Small factories and laboratories need goods carried between benches, and picked up and set down at each one, with nobody in attendance. They need a mobile robot that carries a load on its own deck and has a six-axis arm on board. It is sold through dealers, who fit the gripper, commission the robot on site and service it there with hand tools.

It works indoors on dry, hard floors, among people who walk and work beside it. It must stop before it harms anyone, and the arm must hold its load when power fails. It recharges at a dock by itself, and one person must be able to change its battery.

The maker builds mobile robots in short runs, in a sheet-metal and machine shop. It has no hard dies for panels or castings, and its edge-finishing machines do not take the largest sheets.

| Need | Target or limit |
|---|---|
| Yearly volume | 100 |
| Load on deck | 100 kg, in a 600 x 400 mm tote |
| Load at the arm's tool flange | 5 kg |
| Tool flange | ISO 9409-1-50-4-M6 |
| Work area, 150 mm gripper pointing down | benches 700 to 1,100 mm high, 500 mm in from the edge; floor of the tote, at its middle |
| Arm joint speed | at least 150°/s |
| Driving speed | at least 1.0 m/s |
| Running time | 6 h |
| Electrical system | 48 V, to suit dealers' chargers |
| Length x width | at most 1,100 x 800 mm |
| Turning on the spot | within a 1,300 mm circle |
| Deck height | at most 350 mm |
| Mass without load | at most 200 kg |
| Battery mass | at most 20 kg |
| Floor ridges | 5 mm |
| Protection of people | ISO 3691-4 |

# The design

**What the loads ask**

Loaded, the robot weighs up to 200 + 100 + 5 kg. Three cases size it: the arm stretched out with 5 kg, a stop from full speed with a full deck, and a ridge under one wheel. The arm is the heaviest thing high up, so its place decides the layout.

**Arm at one end, deck at the other**

An arm in the middle would serve both ends alike. But with the tool pointing down over a 1,100 mm bench, it would reach only about 390 mm past the bumper without a gripper, and 500 is asked. It would also split the deck. So the arm stands on a cabinet at one end, 330 mm from the middle and 162 mm behind the bumper's face. The deck keeps a mat of about 640 x 626 mm for the tote.

The cabinet holds the controllers and lifts the shoulder to 938 mm, between the lowest and highest bench. Links of 425 and 395 mm follow. At 1,100 mm, with the gripper, the wrist sits 412 mm above the shoulder. The links alone could put the tool about 650 mm past the bumper, but stretched that far they would foul the bench's edge. At 500 mm the upper arm rises at about 67° and clears it. Over the deck, the upper arm lies level and the forearm hangs down behind the cabinet, so the gripper reaches the tote's floor.

**Drive wheels that stay on the floor**

Turning on the spot rules out car steering. Mecanum wheels would do it, but need four drives. Two driven wheels at mid-length with four casters need two.

On a rigid frame, a ridge under the casters would lift a drive wheel. Springs under the drives alone would cure that, but then the spring force must suit both an empty and a full deck. Instead, each drive wheel shares a rocker with its deck-end caster, pivoted midway, so the load divides itself. The cabinet-end casters are fast to the frame at x = 375, beyond the arm's axis, so the arm does not stand on springs.

The rocker tilts 3.4° each way. A 5 mm ridge under the drive wheel uses 5/340 + 2.5/545 rad = 1.1°. A spring on each rocker pushes up with 20 N/mm x 21 mm = 420 N, 58 mm from the pivot. With the rocker level, that puts 420 x 58/170 = 143 N on the drive wheel even if its caster carries nothing.

I estimate the centre of mass between x = 39 and 155 in every pose with 5 kg. The nearest caster contact is at 375 - 38 = 337, so the robot does not tip over the cabinet end. Braking at 1.8 m/s² would tip it that way only with that centre above 182 x 9.81/1.8 = 990 mm.

**Drive and stopping**

A 400 W servo with a 20:1 planetary gearbox gives 24 N m at a 160 mm wheel, or 600 N for the pair. At 150 rpm the robot does 1.26 m/s. Stopping from there in 0.7 s with 305 kg takes 305 x 1.8 = 550 N. The drives brake under power. After 0.7 s the safety controller opens both contactors and the safe lines regardless, and the brakes normally only hold.

**Joints in two sizes**

Stretched out with the tool pointing down, 5 kg at 0.922 m is 45 N m on the shoulder. The links bring it to an estimated 114 N m, and turning the wrist to 45° adds about 2. A 1.6 N m motor through a 100:1 strain wave gear at 80% gives 128, rated at 125, with a peak of 180. The same 100:1 turns 3,000 rpm into 180°/s. Its brake holds 2 x 100 = 200 N m. J1, J2 and J3 share this joint.

J4 carries most with the wrist at 45°: 49 N x 0.143 m = 7.0 N m at the flange face, plus the wrist's own weight. The small joint is rated at 10 N m.

Planetary gears would add backlash and leave no hollow centre. Here the looms run through tubes of 15 and 8 mm bore, and no cable hangs outside. Each loom, but for the tool's, is six loose cores, whose lugs and plugs pass the tube one at a time.

Each joint meets its neighbours by a hub or flange in a close socket, with radial screws and two dowels. The dowels allow one position only, so a dealer can exchange a joint without losing its zero.

**Metal to suit a hundred a year**

- Joint housings and elbow: sand-cast A356, machined only where they meet other pieces. Die casting would need the dies that the shop lacks. As cast, the housings' walls are 5 and 4 mm.
- Hubs, motor cases and caps: turned from 6061-T6 bar.
- Arm links: aluminium tube with welded flanges.
- Chassis: laser-cut S235, mostly 3 to 10 mm, welded. A 15 mm plate on four 40 x 40 x 2 tubes carries the arm. At 180 N m its four M8 screws on a 132 mm circle see at most 2 x 180/(4 x 0.066) = 1.4 kN each.
- Skin: 1.5 mm DC01. The skirts and cabinet shell are too large for the finishing machines, so their edges are brushed by hand in the flat before bending.
- Deck: 10 mm aluminium 5052. The same plate in steel would add about 29 kg and break the mass limit.

**Power, sensing and cables**

A 48 V, 40 Ah lithium iron phosphate battery holds 1,920 Wh. The robot docks at 30% charge, so 6 h of work allow 1,920 x 0.7/6 = 224 W on average. It weighs 18 kg and lies low on rails. It slides out through a hatch, and a plunger stops it while its weight is still on the rails.

Two 270° scanners stand in opposite corners of a 46 mm slot under the deck and see all round. Switch edges guard both ends, and there are four stop buttons. All of them are wired to the safety controller. Leads to the deck end are tied along the frame walls.

**Building and servicing it**

1. Weld and coat the chassis; fit rockers, drives, springs and casters.
2. Screw in the wired electronics tray, slide in the battery, fit the scanners.
3. Lower the body shell over the chassis; fit the wheels from below and close the hatches.
4. Bolt on the deck and cabinet frame, fit the controllers, lower the hood.
5. Build, run in and zero each joint on the bench.
6. Join the arm from the foot outward, feeding the looms through.
7. Connect the looms, close the caps, plug in the arm and close the service panel.

In service, a wheel drops out through the floor, a servo and gearbox come out under a cover, and a driver board lies under each joint's cap.

**Check against the brief**

- Deck load 100 kg: met by calculation. Over the 610 mm between posts, 980 x 610/4 on the 615 x 10 mm section beside the grip gives 15 MPa; softened by welding, 5052 yields at about 65. The tote fits.
- 5 kg at the flange: not yet shown. J2's estimated 116 N m is within a tenth of its 125, and J4's 7.0 leaves out the wrist. Both need weighed parts, and a stronger joint if they fall short. Pointing down, J4 sees 49 x 0.102 = 5 N m from the load, however long the gripper. Held at a slant, a load centred 60 mm beyond the face exceeds J4's rating, so long grippers carry less there.
- Holding without power: met; the brakes hold 200 N m against J2's 116, and 0.3 x 100 = 30 against J4's 10.
- Tool flange: met, four M6 on a 50 mm circle.
- Work area: met. At the highest bench, with the tool 500 mm in, the upper arm's tube passes the edge with about 40 mm to spare. Over the tote's middle, the wrist is 360 mm out and 387 down, 529 of the links' 820.
- Joint speed: met, 180°/s with nobody near. Driving speed: met, 1.26 m/s.
- 6 h: to be tested; it needs an average below 224 W.
- 48 V: met. Charging by itself: open; the robot has its contacts, but the dock must still be designed.
- Size: met, 984 x 688 mm over bumpers and end caps. Turning circle: met, 1,139 mm. Both hold with the arm folded over the deck.
- Deck height: met, 301 mm with the mat.
- Mass: 180 kg estimated; to be weighed. Battery: met, 18 kg. Whether one person can lift it out, 75 mm above the floor, must be assessed; it may need a trolley.
- 5 mm ridges: the rockers have the travel. From a standstill, a 100 mm caster needs a push of 0.48 times its load, and an empty robot may spin its wheels. It must take ridges at a run, and back off for one if it has stopped against them: at 0.3 m/s its 180 kg carry 8 J, and lifting the cabinet end 5 mm takes under 6. To be tested.
- ISO 3691-4: missed; the rest is to be assessed. The scanners look out more than 220 mm above the floor and pass over a person lying down; only the switch edges would find them. Before release, the scanners must move down and outward at their corners until they see that person. Straight down, the casters are in the way; outward, the limits on size and turning circle leave room. To look along both skirts, a 60 mm scanner must stand out at least 30 mm past them, and so 13 mm past the switch edges. Its height, its bracket, its lead and a switch edge that also guards it have to be worked out. The model still has the scanners in the slot under the deck. Braking grip with an empty deck also needs a test; if the wheels slip, the 0.7 s and the scanners' fields must grow.
- 100 a year: no hard dies are needed, but the shop's hours must be worked out.

The arm has no hard stops and no torque sensors. Its range rests on the encoders, and contact is sensed from motor current, which is coarser. Near people, the arm controller therefore holds the arm to a speed at which contact does no harm. Before release, contact forces must be measured to set that speed. An encoder fault must also be shown to stop the arm within its range, or hard stops added. Picking beside people will take longer.

design.py (build123d, millimetres) builds the pieces and their assembly, and ends with product, the parts list, where each made piece names the folder of its shop programs. Its other words: bodies: what moves as one, the first standing still; joins: how the copies of a body hold; joints: a tree, each at 0 in the pose drawn; stops: copies that meet at the end of a range; couples: gears, screws, belts and cables; rolls: how it runs on the floor; springs: their two ends; cables: drawn only; order: each copy with the way it comes from, and how far; show: about six seconds of the product at work; along: threaded on before the wire is fixed; carries: the load of its use; yearly: how many are made in a year; spec: the ratings, loads, sizes and flows of such a product; drives: what moves each axis; tools: tool points with their payload; tolerances: datums, sizes and fits that matter, by piece. Part 1 of 4:

FILE: design.py
"""Composite mobile robot: a 100 kg differential-drive base, a control cabinet and a six-axis 5 kg arm."""

import math
from collections import defaultdict, namedtuple
from types import SimpleNamespace

from build123d import *


X, Y, Z = Vector(1, 0, 0), Vector(0, 1, 0), Vector(0, 0, 1)
SIDES = (-1, 1)
PITCH = {2.5: 0.45, 3: 0.5, 4: 0.7, 5: 0.8, 6: 1, 8: 1.25, 10: 1.5}
CLEAR = {2.5: 2.9, 3: 3.4, 4: 4.5, 5: 5.5, 6: 6.6, 8: 9, 10: 11}
CAP_HEAD = {2.5: 4.5, 3: 5.5, 4: 7, 5: 8.5, 6: 10, 8: 13, 10: 16}
SUNK_HEAD = 2.24  # ISO 10642: head over thread diameter
SLIP, BOND, TIGHT = 0.04, 0.06, 0.03  # off a pilot, in a bonded seat, on a press fit
# Off a hub (H7/g6), a welded link's flange (H7/f7) and the elbow's spigot in its thin tube: the ring of screws closes the socket on each.
HUB_PLAY, FLANGE_PLAY, SPIGOT_PLAY = 0.01, 0.03, 0.1
DOWEL_PLAY, DOWEL_POSITION = 0.02, 0.02  # a socket's dowel holes are reamed so much over; the zone that each hole of a pair lies in
PIN_STEP, PIN_SUNK = 1, 0.2  # a diamond pin's shank is so much thicker than its head, and ends so far under the hub's face
LEAD = 0.5  # lead-in chamfer
ROUTED_EDGE, BRUSHED_EDGE = 0.3, 0.2  # the break on a large sheet's cut edges, by chamfer mill and by hand
HEAD_SUNK = 0.42  # a countersunk head under a round face

# ---- Base: skin
BASE_L, BASE_W, CORNER_R, SKIN = 950, 650, 60, 1.5
SKIRT_Z, LEDGE_Z = 26, 220
UNDER_LEDGE = LEDGE_Z - SKIN
SEAM = 1  # gap round a flush hatch
GROOVE_X, GROOVE_W, GROOVE_Z, GROOVE_DEEP = -160, 20, 40, 10
ARCH_R, ARCH_Z = 102, 106
ARCH_SCREWS = [(side * x, z) for x, z in ((91, 50), (66, 170)) for side in SIDES]
PORT_HATCH = SimpleNamespace(w=288, low=57, high=155, screws=[(y, z) for y in (-133, 133) for z in (68, 144)])
PORT_W, PORT_H, PORT_Z, PORT_SCREWS = 104, 46, 99, (142, 30)
BATTERY_HATCH = SimpleNamespace(w=302, low=57, high=210, screws=[(y, z) for y in (-140, 140) for z in (75, 160)])
BUTTON_D, BUTTON_YS, BUTTON_Z, SPEAKER_D, SPEAKER_Y, SPEAKER_Z = 19, (190, 230), 190, 50, 210, 125  # on the deck end
COVER_STEPS = [(103, 175), (30, 150)]  # scanner cover: length past the corner, lower edge
COVER_SCREW = (92, 196)
LIGHT_LEG, LIGHT_Z, LIGHT_H, LIGHT_DEEP, LIGHT_PLAY = 55, 68, 12, 6, 0.6
BUMPER_X, BUMPER_W, BUMPER_H, BUMPER_SCREW_Z = 355, 17, 28, 42
EDGE_CAP = (30, 19, 31)  # on each end of a switch edge
BUMPER_LEAD_Y = 172
SIDE_STOP = (-245, 182)
# A stop's head stands further over its guard than it travels, and has a finger's room all round, so that it can be twisted free.
STOP_COLLAR_D, STOP_HOLE_D, STOP_HEAD_D, STOP_RIM, STOP_CROWN = 68, 64, 34, 1.5, 6.5
STOP_WELL, STOP_DEEP, STOP_FLUTES = (58, 22), 60, (8, 7, 1.5)  # the well's bore and depth; the flutes' number, diameter and depth
NECK_INSET, SCANNER_NOTCH = 70, (350, 190)
SCANNER_AT, SCANNER_Z, SCANNER_W, SCANNER_SCREWS = (420, 268), 166, 60, 36
TAB_L, TAB_W, TAB_T, TAB_HOLE = 36, 20, 4, 8
RIM_Z, RIM_T, DECK_Z, DECK_T, DECK_EDGE_R = 266, 2, 298, 10, 8
UNDER_DECK = DECK_Z - DECK_T
MAT_T, MAT_INSET = 3, 12
DECK_OPENING = (317, 206, 220)  # under the cabinet, for cables and hands: x, length, width
GRIP_AT, GRIP_L, GRIP_W, GRIP_WELL, GRIP_SCREWS = (-135, -210), 106, 46, (70, 34, 16), 88

# ---- Base: frame and running gear
FLOOR_T = 4
FLOOR_Z = SKIRT_Z + FLOOR_T
POST_W, POST_Y, POST_XS = 25, 147, (-370, 240, 370)
WALL_T, WALL_R, WALL_FLANGE, WALL_FLANGE_L = 4, 4, 62, 430
WALL_Y = POST_Y - POST_W / 2 - WALL_T  # inner face
WALL_END = POST_XS[-1] + POST_W / 2
WALL_CABLE_WAY = (340, 14, 180)  # x, width and floor
LEDGE_OPENING = (780, 330)
LEDGE_SCREWS = [(x, side * 178) for x in (-190, 0, 190) for side in SIDES]
WHEEL_D, WHEEL_W, WHEEL_Y = 160, 44, 270
AXLE_Z = WHEEL_D / 2
# The cabinet-end casters are fast to the frame, beyond the arm's foot. Each deck-end caster shares a rocker with a drive wheel.
DECK_CASTER_X, CABINET_CASTER_X, CASTER_Y, CASTER_H, CASTER_D, CASTER_OFFSET = -340, 375, 227, 128, 100, 38
CASTER_HOLES, CASTER_WELL = (80, 60), 182  # a caster sweeps a circle of 179
SEAT_T, SEAT_EDGE = 10, 12  # under the cabinet; the edge is what a seat or shelf has beyond the caster's holes
SEAT_TOP = CASTER_H + SEAT_T
PIVOT_X, PIVOT_Z, PIVOT_D, PIVOT_BAR = -170, 60, 25, 28  # the shaft passes under the battery
ROCKER_Y, ROCKER_T, ROCKER_LOW, ROCKER_BOSS_R, PIVOT_BOSS_R, ROCKER_NECK = 235, 10, 54, 48, 28, 48
SHELF_T, SHELF_IN, SHELF_TAIL = 8, 180, 66  # its tail lies beside the rocker and takes the spring
SHELF_TOP = CASTER_H + SHELF_T
SPRING = SimpleNamespace(wire=4.5, d=32, coils=10, free=127, fitted=SHELF_TOP - FLOOR_Z, y=205)
SPRING_CAP, SPRING_SCREWS = (66, 40, 6), 48
SLEEVE_D, SLEEVE_YS, BUSH_D, BUSH_L, BUSH_FLANGE = 40, (140, 246), 30, 20, 2
END_PLAY, PIVOT_PLAY, BUSH_PRESS = 0.2, 0.12, 0.07  # a bush closes by about 0.05 as it is pressed in
BUFFER_D, BUFFER_H, BUFFER_THREAD, BUFFER_ARM = 20, 20, 7.5, 58
SPRING_X = PIVOT_X - BUFFER_ARM
DRIVE_OPENING, DRIVE_COVER, DRIVE_COVER_SCREWS = (104, 250), (124, 304, 2), (64, 284)  # under the wheel servos
GEARBOX_PILOT, GEARBOX_PCD, WHEEL_PCD, WHEEL_RATIO = 64, 79, 31.5, 20  # size 64 flange-output planetary gearbox
GEARBOX_L, GEARBOX_NOSE = 72, 20  # behind and before its flange
SERVO_W, SERVO_L, SERVO_PILOT, SERVO_PCD, SERVO_SHAFT = 60, 130, 50, 70, 14  # 60 mm servo flange
BRACKET_T, BRACKET_TOP, BRACKET_SCREW_ZS, SCANNER_LEAD, SCANNER_LEAD_D = 3, 212, (182, 202), (172, 190), 14
RAIL_W, RAIL_Y, BATTERY_RAIL_H, TRAY_RAIL_H = 10, 67, 45, 30  # under the battery, which slides out of the end hatch, and under the tray
RAIL_TOP = FLOOR_Z + BATTERY_RAIL_H
BATTERY, BATTERY_GRIP = (370, 256, 110), (120, 60, 22)
BATTERY_PRESS, BATTERY_BUFFER = 1, (110, 118)  # two buffers on the hatch press it against the cross wall
BATTERY_X = SKIN - BASE_L / 2 + BUFFER_H - BATTERY_PRESS + BATTERY[0] / 2
BATTERY_STOP, BATTERY_DRAW = (-430, 60), 150  # a plunger stops the battery while its weight is still over the rails
DOCK_Z, DOCK_NOSE, DOCK_BODY, DOCK_FLANGE, DOCK_SCREWS = 110, (50, 24, 12), 30, 5.5, 66  # the battery plugs in as it slides home
STRAP_T, STRAP_W, STRAP_GAP, STRAP_XS = 3, 30, 1.5, (-365, -130)
STRAP_Z = RAIL_TOP + BATTERY[2] + STRAP_GAP
CROSS_T, CROSS_XS, CROSS_TOP = 3, (BATTERY_X + BATTERY[0] / 2, 58), 212
TRAY_XS, TRAY_W, TRAY_T, TRAY_SCREW_XS = (206, 448), 246, 6, (240, 365)
TRAY_Z = FLOOR_Z + TRAY_RAIL_H + TRAY_T
EAR = 12  # mounting ear of an electrical unit
TRAY_UNITS = {  # size and places
    "Wheel driver": ((110, 44, 70), [(277, -98), (277, 98)]),
    "Contactor": ((50, 55, 60), [(258, -30), (258, 30)]),
    "Precharge unit": ((36, 50, 35), [(328, 35)]),
    "Fuse block": ((36, 60, 40), [(328, -35)]),
    "Breaker block": ((50, 80, 60), [(410, -30)]),
    "Charge relay": ((40, 40, 45), [(410, 45)]),
    "Terminal block": ((70, 44, 35), [(398, -98), (398, 98)]),
}

# ---- Cabinet
CABINET_BACK, CABINET_FRONT, CABINET_W, CABINET_RS = 178, 463, 632, (15, 52)
TOP_Z, TOP_T, TOP_EDGE_R = 786, 6, 5
UNDER_TOP = TOP_Z - TOP_T
HOOD_Z = DECK_Z + SEAM  # the hood hangs from the arm plate
PANEL = SimpleNamespace(w=452, low=315, high=771, screws=[(y, z) for y in (-215, 0, 215) for z in (326, 543, 760) if (y, z) != (0, 543)])
FAN_Z, FAN_W, FAN_HOLES, VENT_RS, VENT_W = 543, 120, 105, (34, 44, 54, 64), 2.5
INLET_Z, INLET_L, INLET_ROWS, INLET_PITCH = 690, 80, 6, 9  # air slots in the back wall
ARM_X, TOP_STOP_Y, ANTENNA_Y, ANTENNA_D, ANTENNA_H, ANTENNA_STUD = 330, 276, 200, 46, 44, 16
PLUG_Y, PLUG_D, PLUG_HOLE = -128, 40, 32
TOP_SCREWS = (100, 140)  # round the arm's foot
LEG_W, LEG_WALL, LEG_XS, LEG_Y = 40, 2, (235, 415), 205
SOLE, ARM_PLATE = (240, 106, 6), (236, 466, 15)
FRAME_X = sum(LEG_XS) / 2
RACK_T, RACK_ZS = 4, (355, 760)
RACK_X = LEG_XS[0] + LEG_W / 2 + RACK_T
RACK_UNITS = {  # size, y and z
    "Arm controller": ((245, 180, 89), (0, 535)),
    "Navigation computer": ((120, 120, 50), (-110, 695)),
    "Router": ((130, 70, 32), (110, 690)),
    "Converter": ((90, 60, 35), (-117, 395)),
    "Safety controller": ((90, 60, 65), (0, 395)),
    "Brake chopper": ((100, 60, 45), (122, 395)),
}
SWITCH_X, SWITCH_D = 370, 22  # on the cabinet's far side
SWITCH_ZS = {"Charge socket": 420, "Main switch": 500, "Brake release switch": 600, "Joint selector": 660, "Release button": 710}
ARM_PLUG = SimpleNamespace(m=23, pitch=1, thread=8, d=27, length=50)  # on top of the arm controller, under the foot
CLEAT_L, CLEAT_T, CLEAT_YS, CLEAT_SCREW_Z = 34, 3, (270, 100), 322  # behind the back wall and the panel frame
PANEL_FRAME_T, PANEL_LAP = 4, (8, 22)  # behind the shell and behind the panel

# ---- Arm
SHOULDER_H, UPPER_L, FORE_L, WRIST_OFFSET, TOOL_L = 152, 425, 395, 102, 100
UPPER_RISE, FORE_RISE = 34.5, 24.5  # degrees above level
JOINT_GAP, GEAR_RATIO, PLATE_T, LID_T, SPRING_GAP = 1, 100, 3, 1, 0.6
FOOT_D, FOOT_RIM, FOOT_PCD, FOOT_POCKET, FOOT_DOWEL_R, FOOT_ROOM = 146, 12, 132, 19, 61, 104
UPPER_TUBE_D, UPPER_TUBE_WALL = 90, 3
FORE_D, FORE_BORE, ELBOW_SPIGOT, ELBOW_SCREW = 80, 68, (70, 16), 8
ELBOW_ANGLES = (0, 60, 120, 180, 240, 290)  # one screw stands out of step, so that the forearm fits one way only
ELBOW_DS = (116, 112, 102, 92, 84.5, 81, 80)  # across the bend, at even angles
ELBOW_THROATS = (12, 12, 12.5, 13.5, 15, 15.5, 16)  # from the bend's centre to each section
ELBOW_ROOM_DS = (70, 86, 90, 82, 74, 67, 54)
TOOL_D, TOOL_BOSS, TOOL_PCD, TOOL_RECESS = 78, (63, 8), 50, (31.5, 6)  # ISO 9409-1-50-4-M6
TOOL_SOCKET_Z, TOOL_SOCKET_PITCH, TOOL_ROOM, TOOL_MODULE = -76, 0.75, (48, -86), (25.4, 25.4, 12)
CAP_SPIGOT, CORD, PRY_NOTCH = 6, 1.5, (8, 1.2)
TONGUE, TIE = (5, 7), (2.5, 1, 6.2)  # the loom is tied down to a tongue of the cable plate: length and width; the tie's width, thickness and loop
Bearing = namedtuple("Bearing", "name bore d width race")
B6800, B6803, B6805 = Bearing("6800", 10, 19, 5, 12.9), Bearing("6803", 17, 26, 5, 19.9), Bearing("6805", 25, 37, 7, 28.8)

# A joint's z runs from its output toward its cap, with 0 at the branch, which points along y.
LARGE = SimpleNamespace(
    name="Large", d=116, out=-68, top=62, cap=70, branch_d=110, branch=70, blend=4, lid_d=90,
    wall=5, mouth=107.4, branch_room=(94, 66),
    hub_d=90, hub_t=14, ring_n=8, ring_m=5, ring_l=20, ring_z=7.5, ring_position=0.03, hub_m=6, hub_l=20, hub_pcd=52, hub_pilot=32,
    dowel=5, key_r=40, key_angles=(45, 135),  # two dowels carry the torque into the next link, which fits one way only
    gear_flange=107, gear_d=86, gear_seat=-50, gear_flange_t=10, seat_t=12, gear_m=5, gear_l=20, gear_n=8, gear_pcd=96,  # size 25 strain wave gear
    gear_back=-26, spline_d=66, race_d=72, wave=(-42, -30), cup_floor=-50,
    case_d=85, case=(-18, 27), case_m=4, case_l=60, case_pcd=77, stator_d=69, stator_bore=42, stator=(-15, 17), journals=(-16, 18),
    bearing=B6805, rotor_bore=28, shaft_bore=21.5, cup_seal=(24, 32, 4), shield_seal=(25, 32, 4),
    tube_d=20, tube_bore=15, tube_bearing=B6803, saddle_d=34,
    brake_d=69, brake_t=15, brake_m=3, brake_l=20, brake_pcd=61, brake_hex=28, encoder_d=32, posts=(20, 6, 8), cap_l=8,
    board_d=102, board_t=2, core=1.5, loom_r=47, lead_d=5, lead_r=30.5, motor_r=47, flange_bore=70, collar=(5, 7),
    power_core=3, poles={"plus": 4, "minus": 5}, brake_at=(33, 12), encoder_at=(-4, -26.5),
    bus={"tube": [(-38, 18), (-38, -18), (-40, 4), (-40, -4)], "branch": [(27, 33), (12, 23), (22, 19), (29, 22)], "wrist": [(-26, 19), (-26, -19)]},
)
SMALL = SimpleNamespace(
    name="Small", d=80, out=-52, top=44, cap=50, branch_d=76, branch=50, blend=3, lid_d=58,
    wall=4, mouth=73.4, branch_room=(62, 44),
    hub_d=62, hub_t=11, ring_n=6, ring_m=4, ring_l=16, ring_z=6, ring_position=0.025, hub_m=4, hub_l=14, hub_pcd=29, hub_pilot=18,
    dowel=3, key_r=27, key_angles=(60, 120),
    gear_flange=73, gear_d=56, gear_seat=-39, gear_flange_t=6, seat_t=9, gear_m=4, gear_l=14, gear_n=6, gear_pcd=65,  # size 14 strain wave gear
    gear_back=-26, spline_d=38, race_d=42, wave=(-37, -29), cup_floor=-40,
    case_d=55, case=(-21, 10), case_m=3, case_l=45, case_pcd=47.5, stator_d=40, stator_bore=26, stator=(-18, 1), journals=(-19, 3),
    bearing=B6803, rotor_bore=19.5, shaft_bore=13.5, cup_seal=(16, 22, 3), shield_seal=(17, 23, 3),
    tube_d=12, tube_bore=8, tube_bearing=B6800, saddle_d=27,
    brake_d=40, brake_t=12, brake_m=2.5, brake_l=16, brake_pcd=33, brake_hex=19, encoder_d=22, posts=(18, 6, 8), cap_l=8,
    board_d=68, board_t=1.6, core=1.1, loom_r=31, lead_d=4, lead_r=17, motor_r=28, flange_bore=46, collar=(6, 0),
    power_core=1.6, poles={"plus": 2.5, "minus": 3}, brake_at=(20.5, 8), encoder_at=(-3, -22.5),
    bus={"tube": [(-23, 16), (-23, -16), (-28.5, 3.5), (-28.5, -3.5)], "branch": [(15, 25.5), (6, 17.3), (14, 12.5), (19.5, 18.5)]},
)
for size in (LARGE, SMALL):
    size.seat_d = size.bearing.bore - 1  # under wave generator, brake hub and encoder ring
    size.cup_seal_z = size.cup_floor + 1 - size.cup_seal[2]
    size.brake_top = size.case[1] + size.brake_t
    size.board_z = size.case[1] + size.posts[0]
    size.board_top = size.board_z + size.board_t
    size.plate_z = size.board_top + size.posts[1]
    size.tube_top = size.plate_z + PLATE_T
    size.cap_floor = size.tube_top + size.posts[2]
    size.shaft_ends = (size.cup_seal_z - 1, size.board_z - 0.5)
    size.tube_shoulder = size.board_top + 0.5  # under the output encoder's ring
    size.board_bore = size.tube_bearing.d + 1  # the board lifts off over the tube's bearing
    size.crest = size.tube_top + 4.5  # where motor and brake leads cross under the cap
    size.ring_angles, size.bolt_angles = ([360 * (k + half) / size.ring_n for k in range(size.ring_n)] for half in (0.5, 0))
POST_ANGLES, CASE_ANGLES, BRAKE_ANGLES = (0, 120, 240), (60, 180, 300), (90, 210, 330)
MOTOR_LEAD_ANGLE, BRAKE_LEAD_ANGLE, BRAKE_LEAD_D = 270, 30, 1.6
TUBE_ANGLE, INVERTER_ANGLE = 180, 305  # at which the loom leaves the cable tube, and of a driver board's motor socket and transistors
# A loom's ends pass the cable bushes one at a time: a ring lug on each pole of the motor bus, and a two-way plug on each pair.
# The plus lug does not fit the minus screw, and neither plug fits the other's socket. A size's "bus" places them in this order.
CORES, SIGNAL_CORE, SIGNAL_LEVEL = ("plus", "minus", "logic", "can"), 1.1, 14.5  # the pairs cross over the lugs
Terminal = namedtuple("Terminal", "post spigot eye barrel reach")  # diameters of a post and its lug; from the screw to the lug's end
TERMINALS = {2.5: Terminal(5, 3, 5.5, 3.2, 9.7), 3: Terminal(6, 3, 5.5, 3.2, 9.7), 4: Terminal(8, 4, 8, 4, 12), 5: Terminal(9, 4, 10, 4, 14)}  # by thread
TERMINAL_H, TERMINAL_THREAD, SPIGOT_L, SOLDER_PLAY, LUG_T = 10, 7.5, 1.5, 0.2, 0.8
# Each socket is drawn with its plug in. The large motor plug lies flat, mouth inward, so that its cores can turn under the cap.
Connector = namedtuple("Connector", "what width depth height flat", defaults=(False,))
CONNECTORS = {
    "Large motor connector": Connector("Micro-Fit 3.0, 10 ways, right-angle, 8.5 A a contact", 16, 18, 7.4, True),
    "Small motor connector": Connector("JST PHD, 10 ways, 3 A a contact", 12, 5, 8.8),
    "Brake connector": Connector("JST PH, 2 ways, 2 A", 6, 4.5, 8),
    "Encoder connector": Connector("JST SH, 6 ways", 8, 3, 6.3),
    "Logic connector": Connector("Hirose DF13, 2 ways, 2.5 A", 4.2, 3.4, 5.8),
    "CAN connector": Connector("JST SH, 2 ways", 4, 3, 6.3),
}
PEG_D, PEG_BACK, PEG_INSET = 3, 5.8, 8.3  # the two pegs of a Micro-Fit 3.0 header: from its pins, and off its width
FOOT_H = SHOULDER_H + LARGE.out
SHOULDER_OFFSET = LARGE.branch - LARGE.out
UPPER_TUBE_L = UPPER_L - 2 * (LARGE.branch + sum(LARGE.collar))
FORE_TUBE_L = FORE_L - LARGE.branch - SMALL.branch - sum(SMALL.collar)
ELBOW_BEND = LARGE.branch - LARGE.hub_t  # from the forearm's plane to the bend's centre


# ---- Drawing aids

Drilling = namedtuple("Drilling", "at along d depth tap thread pitch sink ream", defaults=(0, 0, 0, 0, 0))


def polar(r, angle, z=0):
    return Vector(r * math.cos(math.radians(angle)), r * math.sin(math.radians(angle)), z)


def evenly(count, first=0):
    return [first + 360 * k / count for k in range(count)]


def grid(length, width):
    return [(a * length / 2, b * width / 2) for a in SIDES for b in SIDES]


def facing(at, z=Z, x=None):
    return Location(Plane(Vector(at), x_dir=x, z_dir=z))


def tapped(at, along, m, thread, through=False, fine=None):
    """A threaded hole; a blind one is drilled on under its thread."""
    pitch = fine or PITCH[m]
    return Drilling(Vector(at), along, round(m - pitch, 1), thread + (0 if through else 2.5 * pitch), m, thread, pitch)


def plain(at, along, d, depth, sink=0):
    return Drilling(Vector(at), along, d, depth, sink=sink)


def reamed(at, along, d, depth):
    return Drilling(Vector(at), along, round(d - 0.2, 1), depth + 0.5, thread=depth, ream=d)


def drill(holes):
    """Cuts the holes out of the piece in hand."""
    cutters = []
    for hole in holes:
        r, mouth = hole.d / 2, (hole.tap or hole.ream or hole.d) / 2
        side = [(hole.sink / 2, -1), (hole.sink / 2, 0), (mouth, hole.sink / 2 - mouth)] if hole.sink else [(mouth, -0.5)]
        if hole.thread:
            side += [(mouth, hole.thread), (r, hole.thread)]
        if hole.depth > hole.thread:
            side += [(r, hole.depth)]
        section = Wire.make_polygon([(u, 0, v) for u, v in [(0, side[0][1]), *side, (0, hole.depth + 0.6 * r)]])
        cutters.append(Solid.revolve(Face(section), 360, Axis.Z).moved(facing(hole.at, hole.along)))
    add(cutters, mode=Mode.SUBTRACT)


def broken(profile):
    """A turned profile of (diameter, z) or (diameter, z, chamfer) as plain corners (radius, z)."""
    corners, out = [Vector(p[0] / 2, p[1]) for p in profile], []
    for k, (corner, given) in enumerate(zip(corners, profile)):
        neighbours = (corners[k - 1], corners[(k + 1) % len(corners)])
        out += [corner + (n - corner).normalized() * given[2] for n in neighbours] if len(given) > 2 else [corner]
    return [(p.X, p.Y) for p in out]


def half_section(profile):
    with BuildSketch(Plane.XZ) as section:
        Polygon(*broken(profile), align=None)
    return section.sketch


def turned(profile, holes=()):
    with BuildPart() as piece:
        revolve(half_section(profile), Axis.Z)
        if holes:
            drill(holes)
    return piece.part


def ring(outer, inner, low, high):
    return turned([(inner, low), (outer, low), (outer, high), (inner, high)])


def bends_of(corners, radii):
    """Start, middle and end of the arc that rounds each inner corner of a path."""
    arcs = []
    for a, b, c, r in zip(corners, corners[1:], corners[2:], radii):
        back, on = (a - b).normalized(), (c - b).normalized()
        half = math.radians(back.get_angle(on)) / 2
        arcs.append((b + back * r / math.tan(half), b + (back + on).normalized() * (r / math.sin(half) - r), b + on * r / math.tan(half)))
    return arcs


Fold = namedtuple("Fold", "corners radii t plane", defaults=(Plane.XY,))  # one face of a bent sheet, the metal to its left; inside radii


def fold_face(fold, share):
    """Corners and radii of the surface that lies that share of the way through the sheet."""
    points = [Vector(p) for p in fold.corners]
    ways = [(b - a).normalized() for a, b in zip(points, points[1:])]
    lefts = [Z.cross(w) for w in (ways[0], *ways, ways[-1])]
    corners = [p + (a + b) / (1 + a.dot(b)) * share * fold.t for p, a, b in zip(points, lefts, lefts[1:])]
    return corners, [r + fold.t * (1 - share if a.cross(b).Z > 0 else share) for r, a, b in zip(fold.radii, ways, ways[1:])]


def folded(fold):
    """The section of a bent sheet."""
    faces = [fold_face(fold, share) for share in (0, 1)]
    with BuildSketch(fold.plane) as section:
        with BuildLine():
            for corners, radii in faces:
                last = corners[0]
                for arc in bends_of(corners, radii):
                    Line(last, arc[0])
                    ThreePointArc(*arc)
                    last = arc[2]
                Line(last, corners[-1])
            for end in (0, -1):
                Line(faces[0][0][end], faces[1][0][end])
        make_face()
    return section.sketch


def break_edges(sheet, size, top):
    """Chamfers both sides of each cut edge of the skin in hand, but for the top one, which is welded under a plate. Size 0 leaves it as the laser cuts it."""
    if size:
        cut = [face for face in sheet.faces() if face.area < SKIN * face.outer_wire().length / 2]
        chamfer([edge for face in cut for edge in face.edges() if edge.length > 2 * SKIN and not math.isclose(edge.center().Z, top)], size)


def block(xs, ys, zs, mode=Mode.ADD):
    with Locations((sum(xs) / 2, sum(ys) / 2, sum(zs) / 2)):
        Box(abs(xs[1] - xs[0]), abs(ys[1] - ys[0]), abs(zs[1] - zs[0]), mode=mode)


def rod(at, along, d, length, mode=Mode.ADD):
    with Locations(facing(at, along)):
        Cylinder(d / 2, length, align=(Align.CENTER, Align.CENTER, Align.MIN), mode=mode)


# ---- Arm: joint pieces, in two sizes

def ring_holes(s, mouth, outside):
    """Countersunk screws round a socket of that outside diameter, whose mouth faces +z of `mouth`."""
    plane = Plane(mouth)
    ways = [plane.x_dir.rotate(Axis((0, 0, 0), plane.z_dir), a) for a in s.ring_angles]
    return [plain(plane.origin - plane.z_dir * s.ring_z + way * outside / 2, -way, CLEAR[s.ring_m], (outside - s.hub_d) / 2 + 1,
                  round(SUNK_HEAD * s.ring_m + 2 * HEAD_SUNK, 1)) for way in ways]


def key_holes(s, mouth, male=False):
    """For the two dowels that are pressed into a hub or flange, and slip into the floor of the socket that it stands on."""
    plane = Plane(mouth)
    way, d, depth = (plane.z_dir, s.dowel, s.dowel) if male else (-plane.z_dir, s.dowel + DOWEL_PLAY, s.dowel + 1)
    return [reamed(plane.from_local_coords(polar(s.key_r, a, -s.hub_t)), way, d, depth) for a in s.key_angles]


def socket_profile(s):
    """The room for an output hub, mouth at z = 0."""
    return [(0, -s.hub_t), (s.hub_d, -s.hub_t), (s.hub_d, -LEAD), (s.hub_d + 2 * LEAD, 0), (0, 0)]


def branch_mouth(s):
    return facing((0, s.branch, 0), Y, Z)


def housing_outside(s, stock=0):
    with BuildPart() as body:
        rod((0, 0, s.out + JOINT_GAP - stock), Z, s.d, s.top - s.out - JOINT_GAP + 2 * stock)
        with Locations(facing((0, 0, 0), Y, Z)):
            Cylinder(s.branch_d / 2, s.branch + stock, align=(Align.CENTER, Align.CENTER, Align.MIN))
        fillet(body.edges().filter_by(GeomType.BSPLINE), s.blend)
    return body.part


def housing_room(s, stock=2, past=1):
    """The cored room, with stock on the seats; it runs `past` out of each mouth."""
    room, seat_top, floor = s.d - 2 * s.wall, s.gear_seat + s.seat_t, s.branch - s.hub_t
    mouth, pilot, low, high = s.mouth - 2 * stock, s.gear_d - 2 * stock, s.out - past, s.top + past
    with BuildPart() as core:
        with BuildSketch(Plane.XZ):
            Ellipse(s.branch_room[0] / 2, s.branch_room[1] / 2 - 3)
        extrude(amount=s.wall - floor)
        fillet(core.faces().sort_by(Axis.Y)[-1].edges(), 3)
        revolve(half_section([(0, low), (mouth, low), (mouth, s.gear_seat - stock, 2), (pilot, s.gear_seat - stock), (pilot, seat_top), (room, seat_top, 2),
                              (room, s.top - CAP_SPIGOT - 4), (mouth, s.top - CAP_SPIGOT), (mouth, high), (0, high)]), Axis.Z)
        neck, socket = s.branch_room[1] - 12, s.hub_d - 2 * stock
        add(turned([(0, 0), (neck, 0), (neck, floor + stock), (socket, floor + stock, 2), (socket, s.branch + past),
                    (0, s.branch + past)]).moved(facing((0, 0, 0), Y, Z)))
    return core.part


def gear_holes(s):
    return [tapped(polar(s.gear_pcd / 2, a, s.gear_seat), Z, s.gear_m, s.seat_t, True) for a in evenly(s.gear_n, 90 + 180 / s.gear_n)]


def branch_holes(s):
    return ring_holes(s, branch_mouth(s), s.branch_d)


def housing(s):
    low, seat_top, cap_seat = s.out + JOINT_GAP, s.gear_seat + s.seat_t, s.top - CAP_SPIGOT - 4
    with BuildPart() as piece:
        add(housing_outside(s))
        add(housing_room(s), mode=Mode.SUBTRACT)
        revolve(half_section([(0, low), (s.mouth + 2 * LEAD, low), (s.mouth, low + LEAD), (s.mouth, s.gear_seat), (s.gear_d + 2 * LEAD, s.gear_seat),
                              (s.gear_d, s.gear_seat + LEAD), (s.gear_d, seat_top), (0, seat_top)]), Axis.Z, mode=Mode.SUBTRACT)
        revolve(half_section([(0, cap_seat), (s.mouth, cap_seat), (s.mouth, s.top - LEAD), (s.mouth + 2 * LEAD, s.top), (0, s.top)]), Axis.Z, mode=Mode.SUBTRACT)
        add(turned(socket_profile(s)).moved(branch_mouth(s)), mode=Mode.SUBTRACT)
        block((-s.d, s.d), (-PRY_NOTCH[0] / 2, PRY_NOTCH[0] / 2), (s.top - PRY_NOTCH[1], s.top), Mode.SUBTRACT)  # a blade lifts the cap here
        drill(gear_holes(s) + branch_holes(s) + key_holes(s, branch_mouth(s)))
    return piece.part


def hub_profile(s):
    low, d, bore = s.out - s.hub_t, s.hub_d - HUB_PLAY, s.tube_d - 1
    return [(bore, low), (d, low, 1), (d, s.out, LEAD), (s.hub_pilot - SLIP, s.out), (s.hub_pilot - SLIP, s.out + 2.5, LEAD), (bore, s.out + 2.5, 0.2)]


def hub_dowel(s):
    return polar(s.hub_pcd / 2 + 1, s.ring_angles[0], s.out)


def hub_holes(s):
    low, thread = s.out - s.hub_t, s.ring_l - (s.branch_d - s.hub_d) / 2 + 1.5
    bolts = [plain(polar(s.hub_pcd / 2, a, low), Z, CLEAR[s.hub_m], s.hub_t + 1) for a in s.bolt_angles]
    radial = [tapped(polar(s.hub_d / 2, a, s.out - s.ring_z), -polar(1, a), s.ring_m, thread) for a in s.ring_angles]
    return [*bolts, reamed(hub_dowel(s), -Z, s.dowel + PIN_STEP, s.dowel), *key_holes(s, Pos(0, 0, s.out), True), *radial]


def hub(s):
    with BuildPart() as piece:
        revolve(half_section(hub_profile(s)), Axis.Z)
        drill(hub_holes(s))
        for a in s.bolt_angles:
            rod(polar(s.hub_pcd / 2, a, s.out - s.hub_t), Z, CAP_HEAD[s.hub_m] + 1, s.hub_m + 0.5, Mode.SUBTRACT)
    return piece.part


def case_profile(s):
    (front, back), seat, seat_floor = s.case, s.bearing.d, s.journals[1] + s.bearing.width + SPRING_GAP
    return [(s.stator_d + BOND, front, LEAD), (s.case_d, front, LEAD), (s.case_d, back, LEAD), (seat - 4, back), (seat - 4, seat_floor),
            (seat, seat_floor), (seat, s.journals[1], LEAD), (s.stator_d - 2, s.journals[1]), (s.stator_d - 2, s.stator[1]), (s.stator_d + BOND, s.stator[1])]


def tie_holes(s, top, depth):
    return [plain(polar(s.case_pcd / 2, a, top), -Z, CLEAR[s.case_m], depth + 1) for a in CASE_ANGLES]


def case_holes(s):
    (front, back), wall = s.case, s.case[1] - s.journals[1]
    return [*tie_holes(s, back, back - front), plain(polar(s.lead_r, MOTOR_LEAD_ANGLE, back), -Z, s.lead_d, wall + 0.5),
            *(tapped(polar(s.case_pcd / 2, a, back), -Z, 3, 7) for a in POST_ANGLES),
            *(tapped(polar(s.brake_pcd / 2, a, back), -Z, s.brake_m, wall, True) for a in BRAKE_ANGLES)]


def shield_profile(s):
    """The front bearing is bonded in, and locates the rotor both ways; a shaft seal sits before it."""
    top, floor, pilot, seat, seal = s.journals[0], s.journals[0] - s.bearing.width, s.gear_back - 2, s.bearing.d + 0.02, s.shield_seal[1]
    return [(seal, pilot, 0.3), (s.spline_d - SLIP, pilot, LEAD), (s.spline_d - SLIP, s.gear_back), (s.case_d, s.gear_back, LEAD), (s.case_d, s.case[0], LEAD),
            (s.stator_d, s.case[0]), (s.stator_d, top, LEAD), (seat, top, LEAD), (seat, floor), (seal, floor)]


def shield_holes(s):
    return tie_holes(s, s.case[0], s.case[0] - s.gear_back)


def shaft_profile(s, stock=0):
    """stock: left on the diameters that are ground. The tail runs in the cup's seal, and stands on the press table while the other end is fitted out."""
    (front, back), (low, top) = s.journals, s.shaft_ends
    tail, seat, journal = s.seat_d - SLIP + stock, s.seat_d + TIGHT + stock, s.bearing.bore + 0.01 + stock
    return [(s.shaft_bore, low), (tail, low, LEAD), (tail, s.wave[0] - 1), (seat, s.wave[0]), (seat, s.wave[1]), (journal, s.wave[1], 0.2), (journal, front),
            (s.rotor_bore - BOND, front, 0.3), (s.rotor_bore - BOND, back, 0.3), (journal, back), (journal, s.case[1] + 1, 0.2), (seat, s.case[1] + 1),
            (seat, top, LEAD), (s.shaft_bore, top)]


def tube_profile(s, stock=0):
    """One end is bonded in the hub; the other carries the output encoder's ring and a bearing. stock: left on that seat, which is ground."""
    low, foot, seat = s.out - s.hub_t, s.tube_d - 1 - SLIP, s.tube_bearing.bore + 0.01 + stock
    return [(s.tube_bore, low), (foot, low, 0.3), (foot, s.out + 2.5), (s.tube_d, s.out + 2.5), (s.tube_d, s.tube_shoulder), (seat, s.tube_shoulder),
            (seat, s.tube_top, 0.3), (s.tube_bore, s.tube_top)]


Socket = namedtuple("Socket", "piece at angle m", defaults=(0, 0))  # m: the thread of a terminal post


def sockets(s):
    """Those of a driver board. The large one also has two fused posts of the small size, by which the elbow feeds the wrist."""
    found = {"motor": Socket(f"{s.name} motor connector", polar(s.motor_r, INVERTER_ANGLE), INVERTER_ANGLE),
             "brake": Socket("Brake connector", Vector(s.brake_at), 90), "encoder": Socket("Encoder connector", Vector(s.encoder_at))}
    for way, spots in s.bus.items():
        for core, at in zip(CORES, spots):
            m = (SMALL if way == "wrist" else s).poles.get(core)
            plug = Socket("Logic connector" if core == "logic" else "CAN connector", Vector(at), 90 if way == "tube" else 270)
            found[f"{way} {core}"] = Socket(f"Terminal post M{m}", Vector(at), m=m) if m else plug
    return found


def board_notches(s):
    """Centre and radius of the notches in which loom, brake lead and motor lead pass the board's edge."""
    return [(polar(s.board_d / 2, angle), s.board_d / 2 - s.loom_r + room) for angle, room in ((BRAKE_LEAD_ANGLE, BRAKE_LEAD_D), (90, 2.5 * s.core),
                                                                                              (MOTOR_LEAD_ANGLE, 2 * s.core))]


def board(s):
    with BuildPart() as piece:
        with BuildSketch():
            Circle(s.board_d / 2)
            Circle(s.board_bore / 2, mode=Mode.SUBTRACT)
            for centre, radius in board_notches(s):
                with Locations(centre):
                    Circle(radius, mode=Mode.SUBTRACT)
            with Locations([polar(s.case_pcd / 2, a) for a in POST_ANGLES]):
                Circle(1.6, mode=Mode.SUBTRACT)
            for connector, at, angle, m in sockets(s).values():
                if m:
                    with Locations(at):
                        Circle((TERMINALS[m].spigot + SOLDER_PLAY) / 2, mode=Mode.SUBTRACT)
                elif CONNECTORS[connector].flat:
                    with Locations(Pos(at) * Rot(0, 0, angle) * Pos(-PEG_BACK, 0)):
                        with GridLocations(0, CONNECTORS[connector].width - PEG_INSET, 1, 2):
                            Circle(PEG_D / 2, mode=Mode.SUBTRACT)
        extrude(amount=s.board_t)
    return piece.part


def cable_plate(s):
    """Carries the cable tube's bearing, and is tightened down where that bearing has centred it."""
    tongue = s.saddle_d / 2 + TONGUE[0]
    with BuildPart() as piece:
        with BuildSketch():
            Circle(s.saddle_d / 2)
            for a in POST_ANGLES:
                with Locations(polar(s.case_pcd / 4, a)):
                    SlotCenterToCenter(s.case_pcd / 2, 8, rotation=a)
            with Locations(Rot(0, 0, TUBE_ANGLE)):
                Rectangle(tongue, TONGUE[1], align=(Align.MIN, Align.CENTER))
                with Locations((tongue, 0)):
                    Rectangle(1.8, TONGUE[1] + 2, align=(Align.MAX, Align.CENTER))
            Circle(s.tube_bearing.d / 2, mode=Mode.SUBTRACT)
            with PolarLocations(s.case_pcd / 2, 3):
                Circle(CLEAR[3] / 2, mode=Mode.SUBTRACT)
        extrude(amount=PLATE_T)
    return piece.part


def cord_groove(s):
    """Root diameter, lower edge and width of the O-ring's groove."""
    return s.mouth - 2.4, s.top - CAP_SPIGOT + 1.5, 2


def cap_profile(s, groove=True):
    low, spigot, rim, (root, z, w) = s.top - CAP_SPIGOT, s.mouth - 0.15, s.top + 0.2, cord_groove(s)
    return [(0, s.cap_floor), (s.mouth - 6.4, s.cap_floor), (s.mouth - 6.4, low), (spigot, low, LEAD),
            *([(spigot, z), (root, z), (root, z + w), (spigot, z + w)] if groove else []),
            (spigot, rim), (s.d, rim), (s.d, s.cap, 1.5), (s.lid_d + 0.4, s.cap), (s.lid_d + 0.4, s.cap - LID_T), (0, s.cap - LID_T)]


def cap_holes(s):
    return [plain(polar(s.case_pcd / 2, a, s.cap - LID_T), -Z, CLEAR[3], s.cap - s.cap_floor, 6.7) for a in POST_ANGLES]


def lid(s):
    with BuildPart() as piece:
        with BuildSketch():
            Circle(s.lid_d / 2)
        extrude(amount=LID_T)
    return piece.part


def flange_profile(s, tube_d, tube_bore):
    """The end of a link tube: a spigot for a housing's branch below z = 0, a collar, and a nose in the tube."""
    (flat, cone), d, nose = s.collar, s.hub_d - FLANGE_PLAY, tube_bore - 0.2
    return [(s.flange_bore, -s.hub_t + 0.3, LEAD), (d, -s.hub_t + 0.3, 1), (d, 0), (s.branch_d, 0, LEAD), (s.branch_d, flat),
            *([(tube_d + 4, flat + cone)] if cone else []),
            (nose, flat + cone), (nose, flat + cone + 10, 1), (nose - 6, flat + cone + 10), (nose - 6, flat + cone), (s.flange_bore, 0)]


def flange_holes(s):
    radial = [tapped(polar(s.hub_d / 2, a, -s.ring_z), -polar(1, a), s.ring_m, (s.hub_d - s.flange_bore) / 2 + 0.5, True) for a in s.ring_angles]
    return radial + key_holes(s, Location(), True)


UPPER_FLANGE = flange_profile(LARGE, UPPER_TUBE_D, UPPER_TUBE_D - 2 * UPPER_TUBE_WALL)
FORE_FLANGE = flange_profile(SMALL, SMALL.branch_d, FORE_BORE)


def make_large_housing():
    return housing(LARGE)


def make_small_housing():
    return housing(SMALL)


def make_large_hub():
    return hub(LARGE)


def make_small_hub():
    return hub(SMALL)


def make_large_motor_case():
    return turned(case_profile(LARGE), case_holes(LARGE))


def make_small_motor_case():
    return turned(case_profile(SMALL), case_holes(SMALL))


def make_large_motor_shield():
    return turned(shield_profile(LARGE), shield_holes(LARGE))


def make_small_motor_shield():
    return turned(shield_profile(SMALL), shield_holes(SMALL))


def make_large_rotor_shaft():
    return turned(shaft_profile(LARGE))


def make_small_rotor_shaft():
    return turned(shaft_profile(SMALL))


def make_large_cable_tube():
    return turned(tube_profile(LARGE))


def make_small_cable_tube():
    return turned(tube_profile(SMALL))


def make_large_driver_board():
    return board(LARGE)


def make_small_driver_board():
    return board(SMALL)


def make_large_cable_plate():
    return cable_plate(LARGE)


def make_small_cable_plate():
    return cable_plate(SMALL)


def make_large_cap():
    return turned(cap_profile(LARGE), cap_holes(LARGE))


def make_small_cap():
    return turned(cap_profile(SMALL), cap_holes(SMALL))


def make_large_screw_cover():
    return lid(LARGE)


def make_small_screw_cover():
    return lid(SMALL)


def make_upper_arm_flange():
    return turned(UPPER_FLANGE, flange_holes(LARGE))


def make_forearm_flange():
    return turned(FORE_FLANGE, flange_holes(SMALL))


def make_upper_arm_tube():
    return ring(UPPER_TUBE_D, UPPER_TUBE_D - 2 * UPPER_TUBE_WALL, 0, UPPER_TUBE_L)


# ---- Arm: foot, elbow, forearm and tool flange

def foot_profile(stock=0):
    """stock: left a side in the socket, which is bored."""
    socket, floor = LARGE.hub_d - 2 * stock, FOOT_H - LARGE.hub_t
    return [(FOOT_ROOM, 0, LEAD), (FOOT_D, 0, LEAD), (FOOT_D, FOOT_RIM), (LARGE.d, FOOT_H - 16), (LARGE.d, FOOT_H, LEAD), (socket, FOOT_H, LEAD + stock),
            (socket, floor), (70, floor), (70, FOOT_H - 22), (FOOT_ROOM, FOOT_H - 34)]


FOOT_POCKET_R = LARGE.d / 2 + 0.5 + FOOT_POCKET / 2
FOOT_MOUTH = facing((0, 0, FOOT_H), Z, X)
FOOT_BOLTS = [polar(FOOT_PCD / 2, a) for a in evenly(4)]
FOOT_DOWELS = [polar(FOOT_DOWEL_R, a) for a in evenly(2, 45)]
FOOT_HOLES = [*(plain(at, Z, CLEAR[8], FOOT_RIM + 1) for at in FOOT_BOLTS), *(reamed(at, Z, 8, 9) for at in FOOT_DOWELS),
              *ring_holes(LARGE, FOOT_MOUTH, LARGE.d)]
FOOT_KEYS = key_holes(LARGE, FOOT_MOUTH)


def make_arm_foot():
    with BuildPart() as piece:
        revolve(half_section(foot_profile()), Axis.Z)
        with BuildSketch(Plane.XY.offset(FOOT_RIM)):
            with PolarLocations(FOOT_POCKET_R + 10, 4):
                SlotCenterToCenter(20, FOOT_POCKET)
        extrude(amount=FOOT_H, mode=Mode.SUBTRACT)
        drill(FOOT_HOLES + FOOT_KEYS)
    return piece.part


# The elbow's socket faces -z, and the forearm leaves along y.
ELBOW_MOUTH = facing((0, 0, -LARGE.branch), -Z, X)
ELBOW_RING, ELBOW_KEYS = ring_holes(LARGE, ELBOW_MOUTH, LARGE.d), key_holes(LARGE, ELBOW_MOUTH)
ELBOW_HOLES = ELBOW_RING + [
    tapped(Y * (LARGE.branch + ELBOW_SCREW) + way * ELBOW_SPIGOT[0] / 2, -way, 5, (ELBOW_SPIGOT[0] - ELBOW_ROOM_DS[-1]) / 2 + 0.5, True)
    for way in (X.rotate(Axis.Y, a) for a in ELBOW_ANGLES)]


def elbow_bend(diameters):
    """A loft round the bend, through circles about the middle of the outer sections."""
    centre = Vector(0, LARGE.branch, -ELBOW_BEND)
    with BuildPart() as bend:
        for k, (throat, outer, d) in enumerate(zip(ELBOW_THROATS, ELBOW_DS, diameters)):
            angle = -90 * k / (len(diameters) - 1)
            with BuildSketch(Plane(centre - Y.rotate(Axis.X, angle) * (throat + outer / 2), x_dir=Y.rotate(Axis.X, angle), z_dir=Z.rotate(Axis.X, angle))):
                Circle(d / 2)
        loft()
    return bend.part


def elbow_outside(stock=0):
    with BuildPart() as body:
        add(elbow_bend(ELBOW_DS))
        rod((0, 0, -ELBOW_BEND), -Z, LARGE.d, LARGE.hub_t + stock)
        rod((0, LARGE.branch, 0), Y, FORE_D if stock else ELBOW_SPIGOT[0] - SPIGOT_PLAY, ELBOW_SPIGOT[1] + stock)
    return body.part


def elbow_room(stock=2, past=1):
    with BuildPart() as core:
        add(elbow_bend(ELBOW_ROOM_DS))
        neck, socket, floor, end = ELBOW_ROOM_DS[0], LARGE.hub_d - 2 * stock, -ELBOW_BEND - stock, -LARGE.branch - past
        revolve(half_section([(0, -ELBOW_BEND), (neck, -ELBOW_BEND), (neck, floor), (socket, floor, 2), (socket, end), (0, end)]), Axis.Z)
        rod((0, LARGE.branch, 0), Y, ELBOW_ROOM_DS[-1], ELBOW_SPIGOT[1] + past)
    return core.part


def make_elbow():
    with BuildPart() as piece:
        add(elbow_outside())
        chamfer(piece.faces().sort_by(Axis.Y)[-1].outer_wire().edges(), LEAD)
        add(elbow_room(), mode=Mode.SUBTRACT)
        add(turned(socket_profile(LARGE)).moved(ELBOW_MOUTH), mode=Mode.SUBTRACT)
        drill(ELBOW_HOLES + ELBOW_KEYS)
    return piece.part


FORE_PROFILE = [(ELBOW_SPIGOT[0], 0, LEAD), (FORE_D, 0, LEAD), (FORE_D, 20), (SMALL.branch_d, FORE_TUBE_L), (FORE_BORE, FORE_TUBE_L),
                (FORE_BORE, ELBOW_SPIGOT[1] + 4),
                (ELBOW_SPIGOT[0], ELBOW_SPIGOT[1] + 2)]
FORE_HOLES = [plain(polar(FORE_D / 2, a, ELBOW_SCREW), -polar(1, a), CLEAR[5], 6, 12) for a in ELBOW_ANGLES]


def make_forearm_tube():
    return turned(FORE_PROFILE, FORE_HOLES)


TOOL_PROFILE = [(0, TOOL_RECESS[1] - TOOL_L), (TOOL_RECESS[0], TOOL_RECESS[1] - TOOL_L), (TOOL_RECESS[0], -TOOL_L, LEAD), (TOOL_BOSS[0], -TOOL_L, LEAD),
                (TOOL_BOSS[0], TOOL_BOSS[1] - TOOL_L), (TOOL_D, TOOL_BOSS[1] - TOOL_L, 2), (TOOL_D, SMALL.out, LEAD), (SMALL.hub_d, SMALL.out, LEAD),
                (SMALL.hub_d, SMALL.out - SMALL.hub_t), (TOOL_ROOM[0], SMALL.out - SMALL.hub_t), TOOL_ROOM, (0, TOOL_ROOM[1])]
TOOL_MOUTH = facing((0, 0, SMALL.out), Z, X)
TOOL_HOLES = [*(tapped(polar(TOOL_PCD / 2, a, -TOOL_L), Z, 6, 8) for a in evenly(4, 45)), reamed(polar(TOOL_PCD / 2, 90, -TOOL_L), Z, 6, 6),
              *ring_holes(SMALL, TOOL_MOUTH, TOOL_D),
              tapped((TOOL_D / 2, 0, TOOL_SOCKET_Z), -X, 10, (TOOL_D - TOOL_ROOM[0]) / 2 + 1, True, TOOL_SOCKET_PITCH)]
TOOL_KEYS = key_holes(SMALL, TOOL_MOUTH)


def make_tool_flange():
    return turned(TOOL_PROFILE, TOOL_HOLES + TOOL_KEYS)


# ---- Arm: bought parts

def gear_case_holes(s):
    return [tapped(polar(s.case_pcd / 2, a, s.gear_back), -Z, s.case_m, s.case_l - s.case[1] + s.gear_back + 1.2) for a in CASE_ANGLES]


def gear_output_holes(s):
    return [tapped(polar(s.hub_pcd / 2, a, s.out), Z, s.hub_m, s.hub_l - s.hub_t + s.hub_m + 1.5) for a in s.bolt_angles]


def make_circular_spline(s):
    """The gear's fixed part: circular spline and the crossed roller bearing's outer ring; teeth and rollers are left out"""
    face, nose, track = s.gear_seat - s.gear_flange_t, s.gear_pcd - CAP_HEAD[s.gear_m] - 3, (s.out + 4, s.cup_floor - 2)
    profile = [(s.spline_d, s.out + 1.5), (nose, s.out + 1.5, LEAD), (nose, face), (s.gear_flange, face, LEAD), (s.gear_flange, s.gear_seat, 1),
               (s.gear_d - SLIP, s.gear_seat),
               (s.gear_d - SLIP, s.gear_back, LEAD), (s.spline_d, s.gear_back), (s.spline_d, track[1]), (s.race_d, track[1]), (s.race_d, track[0]),
               (s.spline_d, track[0])]
    return turned(profile, gear_case_holes(s) + [plain(h.at, -Z, CLEAR[s.gear_m], s.gear_flange_t) for h in gear_holes(s)])

def make_flexspline(s):
    """The gear's output: the flexing cup and the crossed roller bearing's inner ring, with a seat for the input shaft's seal."""
    d, race, track = s.spline_d - 0.1, s.race_d - 0.1, (s.out + 4.05, s.cup_floor - 2.05)
    profile = [(s.hub_pilot, s.out, LEAD), (d, s.out, LEAD), (d, track[0]), (race, track[0]), (race, track[1]), (d, track[1]), (d, s.wave[1]), (d - 2, s.wave[1]),
               (d - 2, s.cup_floor + 1), (s.cup_seal[1], s.cup_floor + 1, 0.3), (s.cup_seal[1], s.cup_seal_z), (s.seat_d + 2, s.cup_seal_z),
               (s.seat_d + 2, s.cup_seal_z - 2), (s.tube_d + 1, s.cup_seal_z - 2), (s.tube_d + 1, s.out + 3), (s.hub_pilot, s.out + 3)]
    return turned(profile, gear_output_holes(s) + [reamed(hub_dowel(s), Z, s.dowel, s.dowel + 2)])


def make_wave_generator(s):
    return ring(s.spline_d - 2.2, s.seat_d, *s.wave)


def make_stator(s):
    """Eighteen wound teeth in a laminated ring."""
    low, high = s.stator
    with BuildPart() as piece:
        revolve(half_section([(s.stator_bore, low), (s.stator_d, low, LEAD), (s.stator_d, high), (s.stator_bore, high)]), Axis.Z)
        with BuildSketch(Plane.XY.offset(low)):
            with PolarLocations(s.stator_bore / 2, 18):
                Rectangle((s.stator_d - s.stator_bore) * 0.7, 1.2)
        extrude(amount=high - low, mode=Mode.SUBTRACT)
    return piece.part


def make_magnet_ring(s):
    return ring(s.stator_bore - 1, s.rotor_bore, s.stator[0] + 3, s.stator[1] - 3)


def make_inner_ring(b):
    ridge, middle = b.race + 1, b.width / 2
    return turned([(b.bore, 0), (b.race, 0), (b.race, middle - 1), (ridge, middle - 1), (ridge, middle + 1), (b.race, middle + 1), (b.race, b.width),
                   (b.bore, b.width)])


def make_outer_ring(b):
    bore, track, middle = b.race + 0.1, b.race + 1.1, b.width / 2
    return turned([(bore, 0), (b.d, 0, 0.3), (b.d, b.width, 0.3), (bore, b.width), (bore, middle + 1.05), (track, middle + 1.05), (track, middle - 1.05),
                   (bore, middle - 1.05)])


def make_wave_spring(s):
    return ring(s.bearing.d - 1, s.bearing.d - 4, -0.2, SPRING_GAP)


def make_shaft_seal(shaft, d, width):
    """The lip leans toward the grease, at z = width."""
    return turned([(shaft + 1, 0), (d + 0.1, 0, 0.3), (d + 0.1, width, 0.3), (d - 2, width), (d - 2, 1.2), (shaft + 2.6, 1.2), (shaft + 1.6, width - 0.3),
                   (shaft - 0.3, width - 0.8)])


def make_brake(s):
    """Magnet body, armature and end plate, round the friction disc."""
    low, bore, room = s.case[1], math.ceil(s.brake_hex * 1.16), s.brake_pcd - 5
    with BuildPart() as piece:
        revolve(half_section([(bore, low), (s.brake_d, low), (s.brake_d, s.brake_top, LEAD), (bore, s.brake_top), (bore, low + 4.2), (room, low + 4.2),
                              (room, low + 1.8), (bore, low + 1.8)]), Axis.Z)
        drill([plain(polar(s.brake_pcd / 2, a, s.brake_top), -Z, CLEAR[s.brake_m], s.brake_t) for a in BRAKE_ANGLES])
        with BuildSketch(Plane.XY.offset(low)):
            with Locations(polar(s.lead_r + 5, MOTOR_LEAD_ANGLE)):
                SlotCenterToCenter(10, s.lead_d + 0.4, rotation=MOTOR_LEAD_ANGLE)
        extrude(amount=s.brake_t, mode=Mode.SUBTRACT)
    return piece.part


def make_brake_disc(s):
    """Slides on the hub's hexagon, so that both of its faces bear."""
    with BuildPart() as piece:
        with BuildSketch(Plane.XY.offset(s.case[1] + 2)):
            Circle(s.brake_pcd / 2 - 3)
            RegularPolygon(s.brake_hex / 2 + 0.04, 6, major_radius=False, mode=Mode.SUBTRACT)
        extrude(amount=2)
    return piece.part


def make_brake_hub(s):
    with BuildPart() as piece:
        with BuildSketch(Plane.XY.offset(s.case[1] + 1)):
            RegularPolygon(s.brake_hex / 2, 6, major_radius=False)
            Circle(s.seat_d / 2, mode=Mode.SUBTRACT)
        extrude(amount=8)
        chamfer(piece.faces().sort_by(Axis.Z)[-1].outer_wire().edges(), 0.3)
    return piece.part


def make_motor_encoder_ring(s):
    """It has the motor's sixteen poles, so that the sensor beside its rim reads the commutation angle outright, also at power-up."""
    return ring(s.encoder_d, s.seat_d + TIGHT + BOND, s.shaft_ends[1] - 2.5, s.shaft_ends[1])


def make_output_encoder_ring(s):
    return ring(s.tube_bearing.d - 1, s.tube_bearing.bore + 0.03, s.tube_shoulder, s.tube_shoulder + 3)


def make_output_encoder_head(s):
    """Reads the ring's rim, and is centred on the bearing beside it."""
    return ring(s.saddle_d, s.tube_bearing.d, s.tube_shoulder, s.plate_z)


def make_connector(name):
    """The pins stand in rows along y, and the origin is their middle."""
    _, width, depth, height, flat = CONNECTORS[name]
    with BuildPart() as piece:
        if flat:
            block((-10.5, -0.5), (-width / 2 - 1.6, width / 2 + 1.6), (0, height))
            block((-0.5, 2), (1.5 - width / 2, width / 2 - 1.5), (0, height - 2))  # the bent pins
            block((-depth, -10.5), (-width / 2, width / 2), (0.2, height))  # the plug
            block((1 - depth, -6), (-2, 2), (height, height + 3))  # its latch
        else:
            block((-depth / 2, depth / 2), (-width / 2, width / 2), (0, height - 2))
            block((0.4 - depth / 2, depth / 2 - 0.4), (-width / 2, width / 2), (height - 2, height))  # the plug
    return piece.part


def make_terminal_post(m):
    """Its spigot is soldered into a plated hole of the board."""
    post, spigot, floor = *TERMINALS[m][:2], TERMINAL_H - TERMINAL_THREAD
    return turned([(0, -SPIGOT_L), (spigot, -SPIGOT_L, 0.3), (spigot, 0), (post, 0), (post, TERMINAL_H, 0.2), (m, TERMINAL_H), (m, floor), (0, floor)])


def make_ring_lug(m):
    """Its barrel points along x, and is crimped on the core."""
    lug = TERMINALS[m]
    with BuildPart() as piece:
        with BuildSketch():
            Circle(lug.eye / 2)
            Rectangle(lug.reach - 4, lug.barrel - 1, align=(Align.MIN, Align.CENTER))
            Circle(m / 2 + 0.1, mode=Mode.SUBTRACT)
        extrude(amount=LUG_T)
        rod((lug.reach, 0, lug.barrel / 2 + 0.1), -X, lug.barrel, 5)
    return piece.part


def make_cable_tie():
    """Round the cable plate's tongue and the loom that lies on it."""
    (width, t, loop), half = TIE, TONGUE[1] / 2
    with BuildPart() as piece:
        block((0, width), (-half - t, half + t), (-t, PLATE_T + loop + t))
        block((0, width), (-half, half), (0, PLATE_T + loop), Mode.SUBTRACT)
        block((-0.5, width + 0.5), (half + t, half + t + 3), (PLATE_T + 1, PLATE_T + 5))
    return piece.part


def make_cap_seal(s):
    with BuildPart() as piece:
        Torus((cord_groove(s)[0] + CORD) / 2, CORD / 2)
    return piece.part


def make_cable_bush(s):
    """Keeps the loom off an end of the cable tube, which lies at z = 0."""
    seat = s.tube_bore - BOND
    return turned([(seat - 1.6, -3), (seat, -3, 0.3), (seat, 0), (seat + 3, 0), (seat + 3, 1), (seat - 1.6, 1, LEAD)])


def make_tool_module():
    with BuildPart() as piece:
        with BuildSketch():
            RectangleRounded(*TOOL_MODULE[:2], 1.5)
        extrude(amount=TOOL_MODULE[2])
    return piece.part


def make_tool_socket():
    with BuildPart() as piece:
        revolve(half_section([(0, -12), (10, -12, LEAD), (10, 0), (13, 0), (13, 2.5), (8, 2.5), (8, 6), (5.5, 6), (5.5, 1), (0, 1)]), Axis.Z)
    return piece.part


# ---- Base: frame

HALF_L, HALF_W = BASE_L / 2, BASE_W / 2
CASTERS = [(x, side * CASTER_Y) for x in (DECK_CASTER_X, CABINET_CASTER_X) for side in SIDES]
BUFFERS = [(PIVOT_X + a * BUFFER_ARM, b * ROCKER_Y) for a in SIDES for b in SIDES] + [(SPRING_X, b * SPRING.y) for b in SIDES]  # the last two centre the springs
FLOOR_HOLES = [tapped((x, y, SKIRT_Z), Z, 4, FLOOR_T, True) for x, y in grid(*DRIVE_COVER_SCREWS)]


def make_floor_plate():
    inset = SKIN + 1
    with BuildPart() as piece:
        with BuildSketch(Plane.XY.offset(SKIRT_Z)):
            RectangleRounded(BASE_L - 2 * inset, BASE_W - 2 * inset, CORNER_R - inset)
            with Locations(CASTERS):
                Circle(CASTER_WELL / 2, mode=Mode.SUBTRACT)
            with Locations(BUFFERS):
                Circle(CLEAR[6] / 2, mode=Mode.SUBTRACT)
            RectangleRounded(*DRIVE_OPENING, 10, mode=Mode.SUBTRACT)
            for side in SIDES:
                with Locations((0, side * (WHEEL_Y + 4))):  # the wheel drops out through it
                    RectangleRounded(WHEEL_D + 6, WHEEL_W + 16, 6, mode=Mode.SUBTRACT)
                with Locations((0, side * ROCKER_Y)):
                    RectangleRounded(2 * ROCKER_BOSS_R - 10, 40, 6, mode=Mode.SUBTRACT)
        extrude(amount=FLOOR_T)
        drill(FLOOR_HOLES)
    return piece.part


def make_drive_cover():
    """Closes the opening through which a wheel's servo and gearbox are changed."""
    with BuildPart() as piece:
        with BuildSketch(Plane.XY.offset(SKIRT_Z)):
            RectangleRounded(*DRIVE_COVER[:2], 10)
            with GridLocations(*DRIVE_COVER_SCREWS, 2, 2):
                Circle(CLEAR[4] / 2, mode=Mode.SUBTRACT)
        extrude(amount=-DRIVE_COVER[2])
    return piece.part


WALL_FOLD = Fold([(WALL_Y + WALL_FLANGE, UNDER_LEDGE), (WALL_Y, UNDER_LEDGE), (WALL_Y, FLOOR_Z)], [WALL_R], WALL_T, Plane.YZ)
WALL_HOLES = [tapped((x, y, UNDER_LEDGE), -Z, 4, WALL_T, True) for x, y in LEDGE_SCREWS if y > 0]
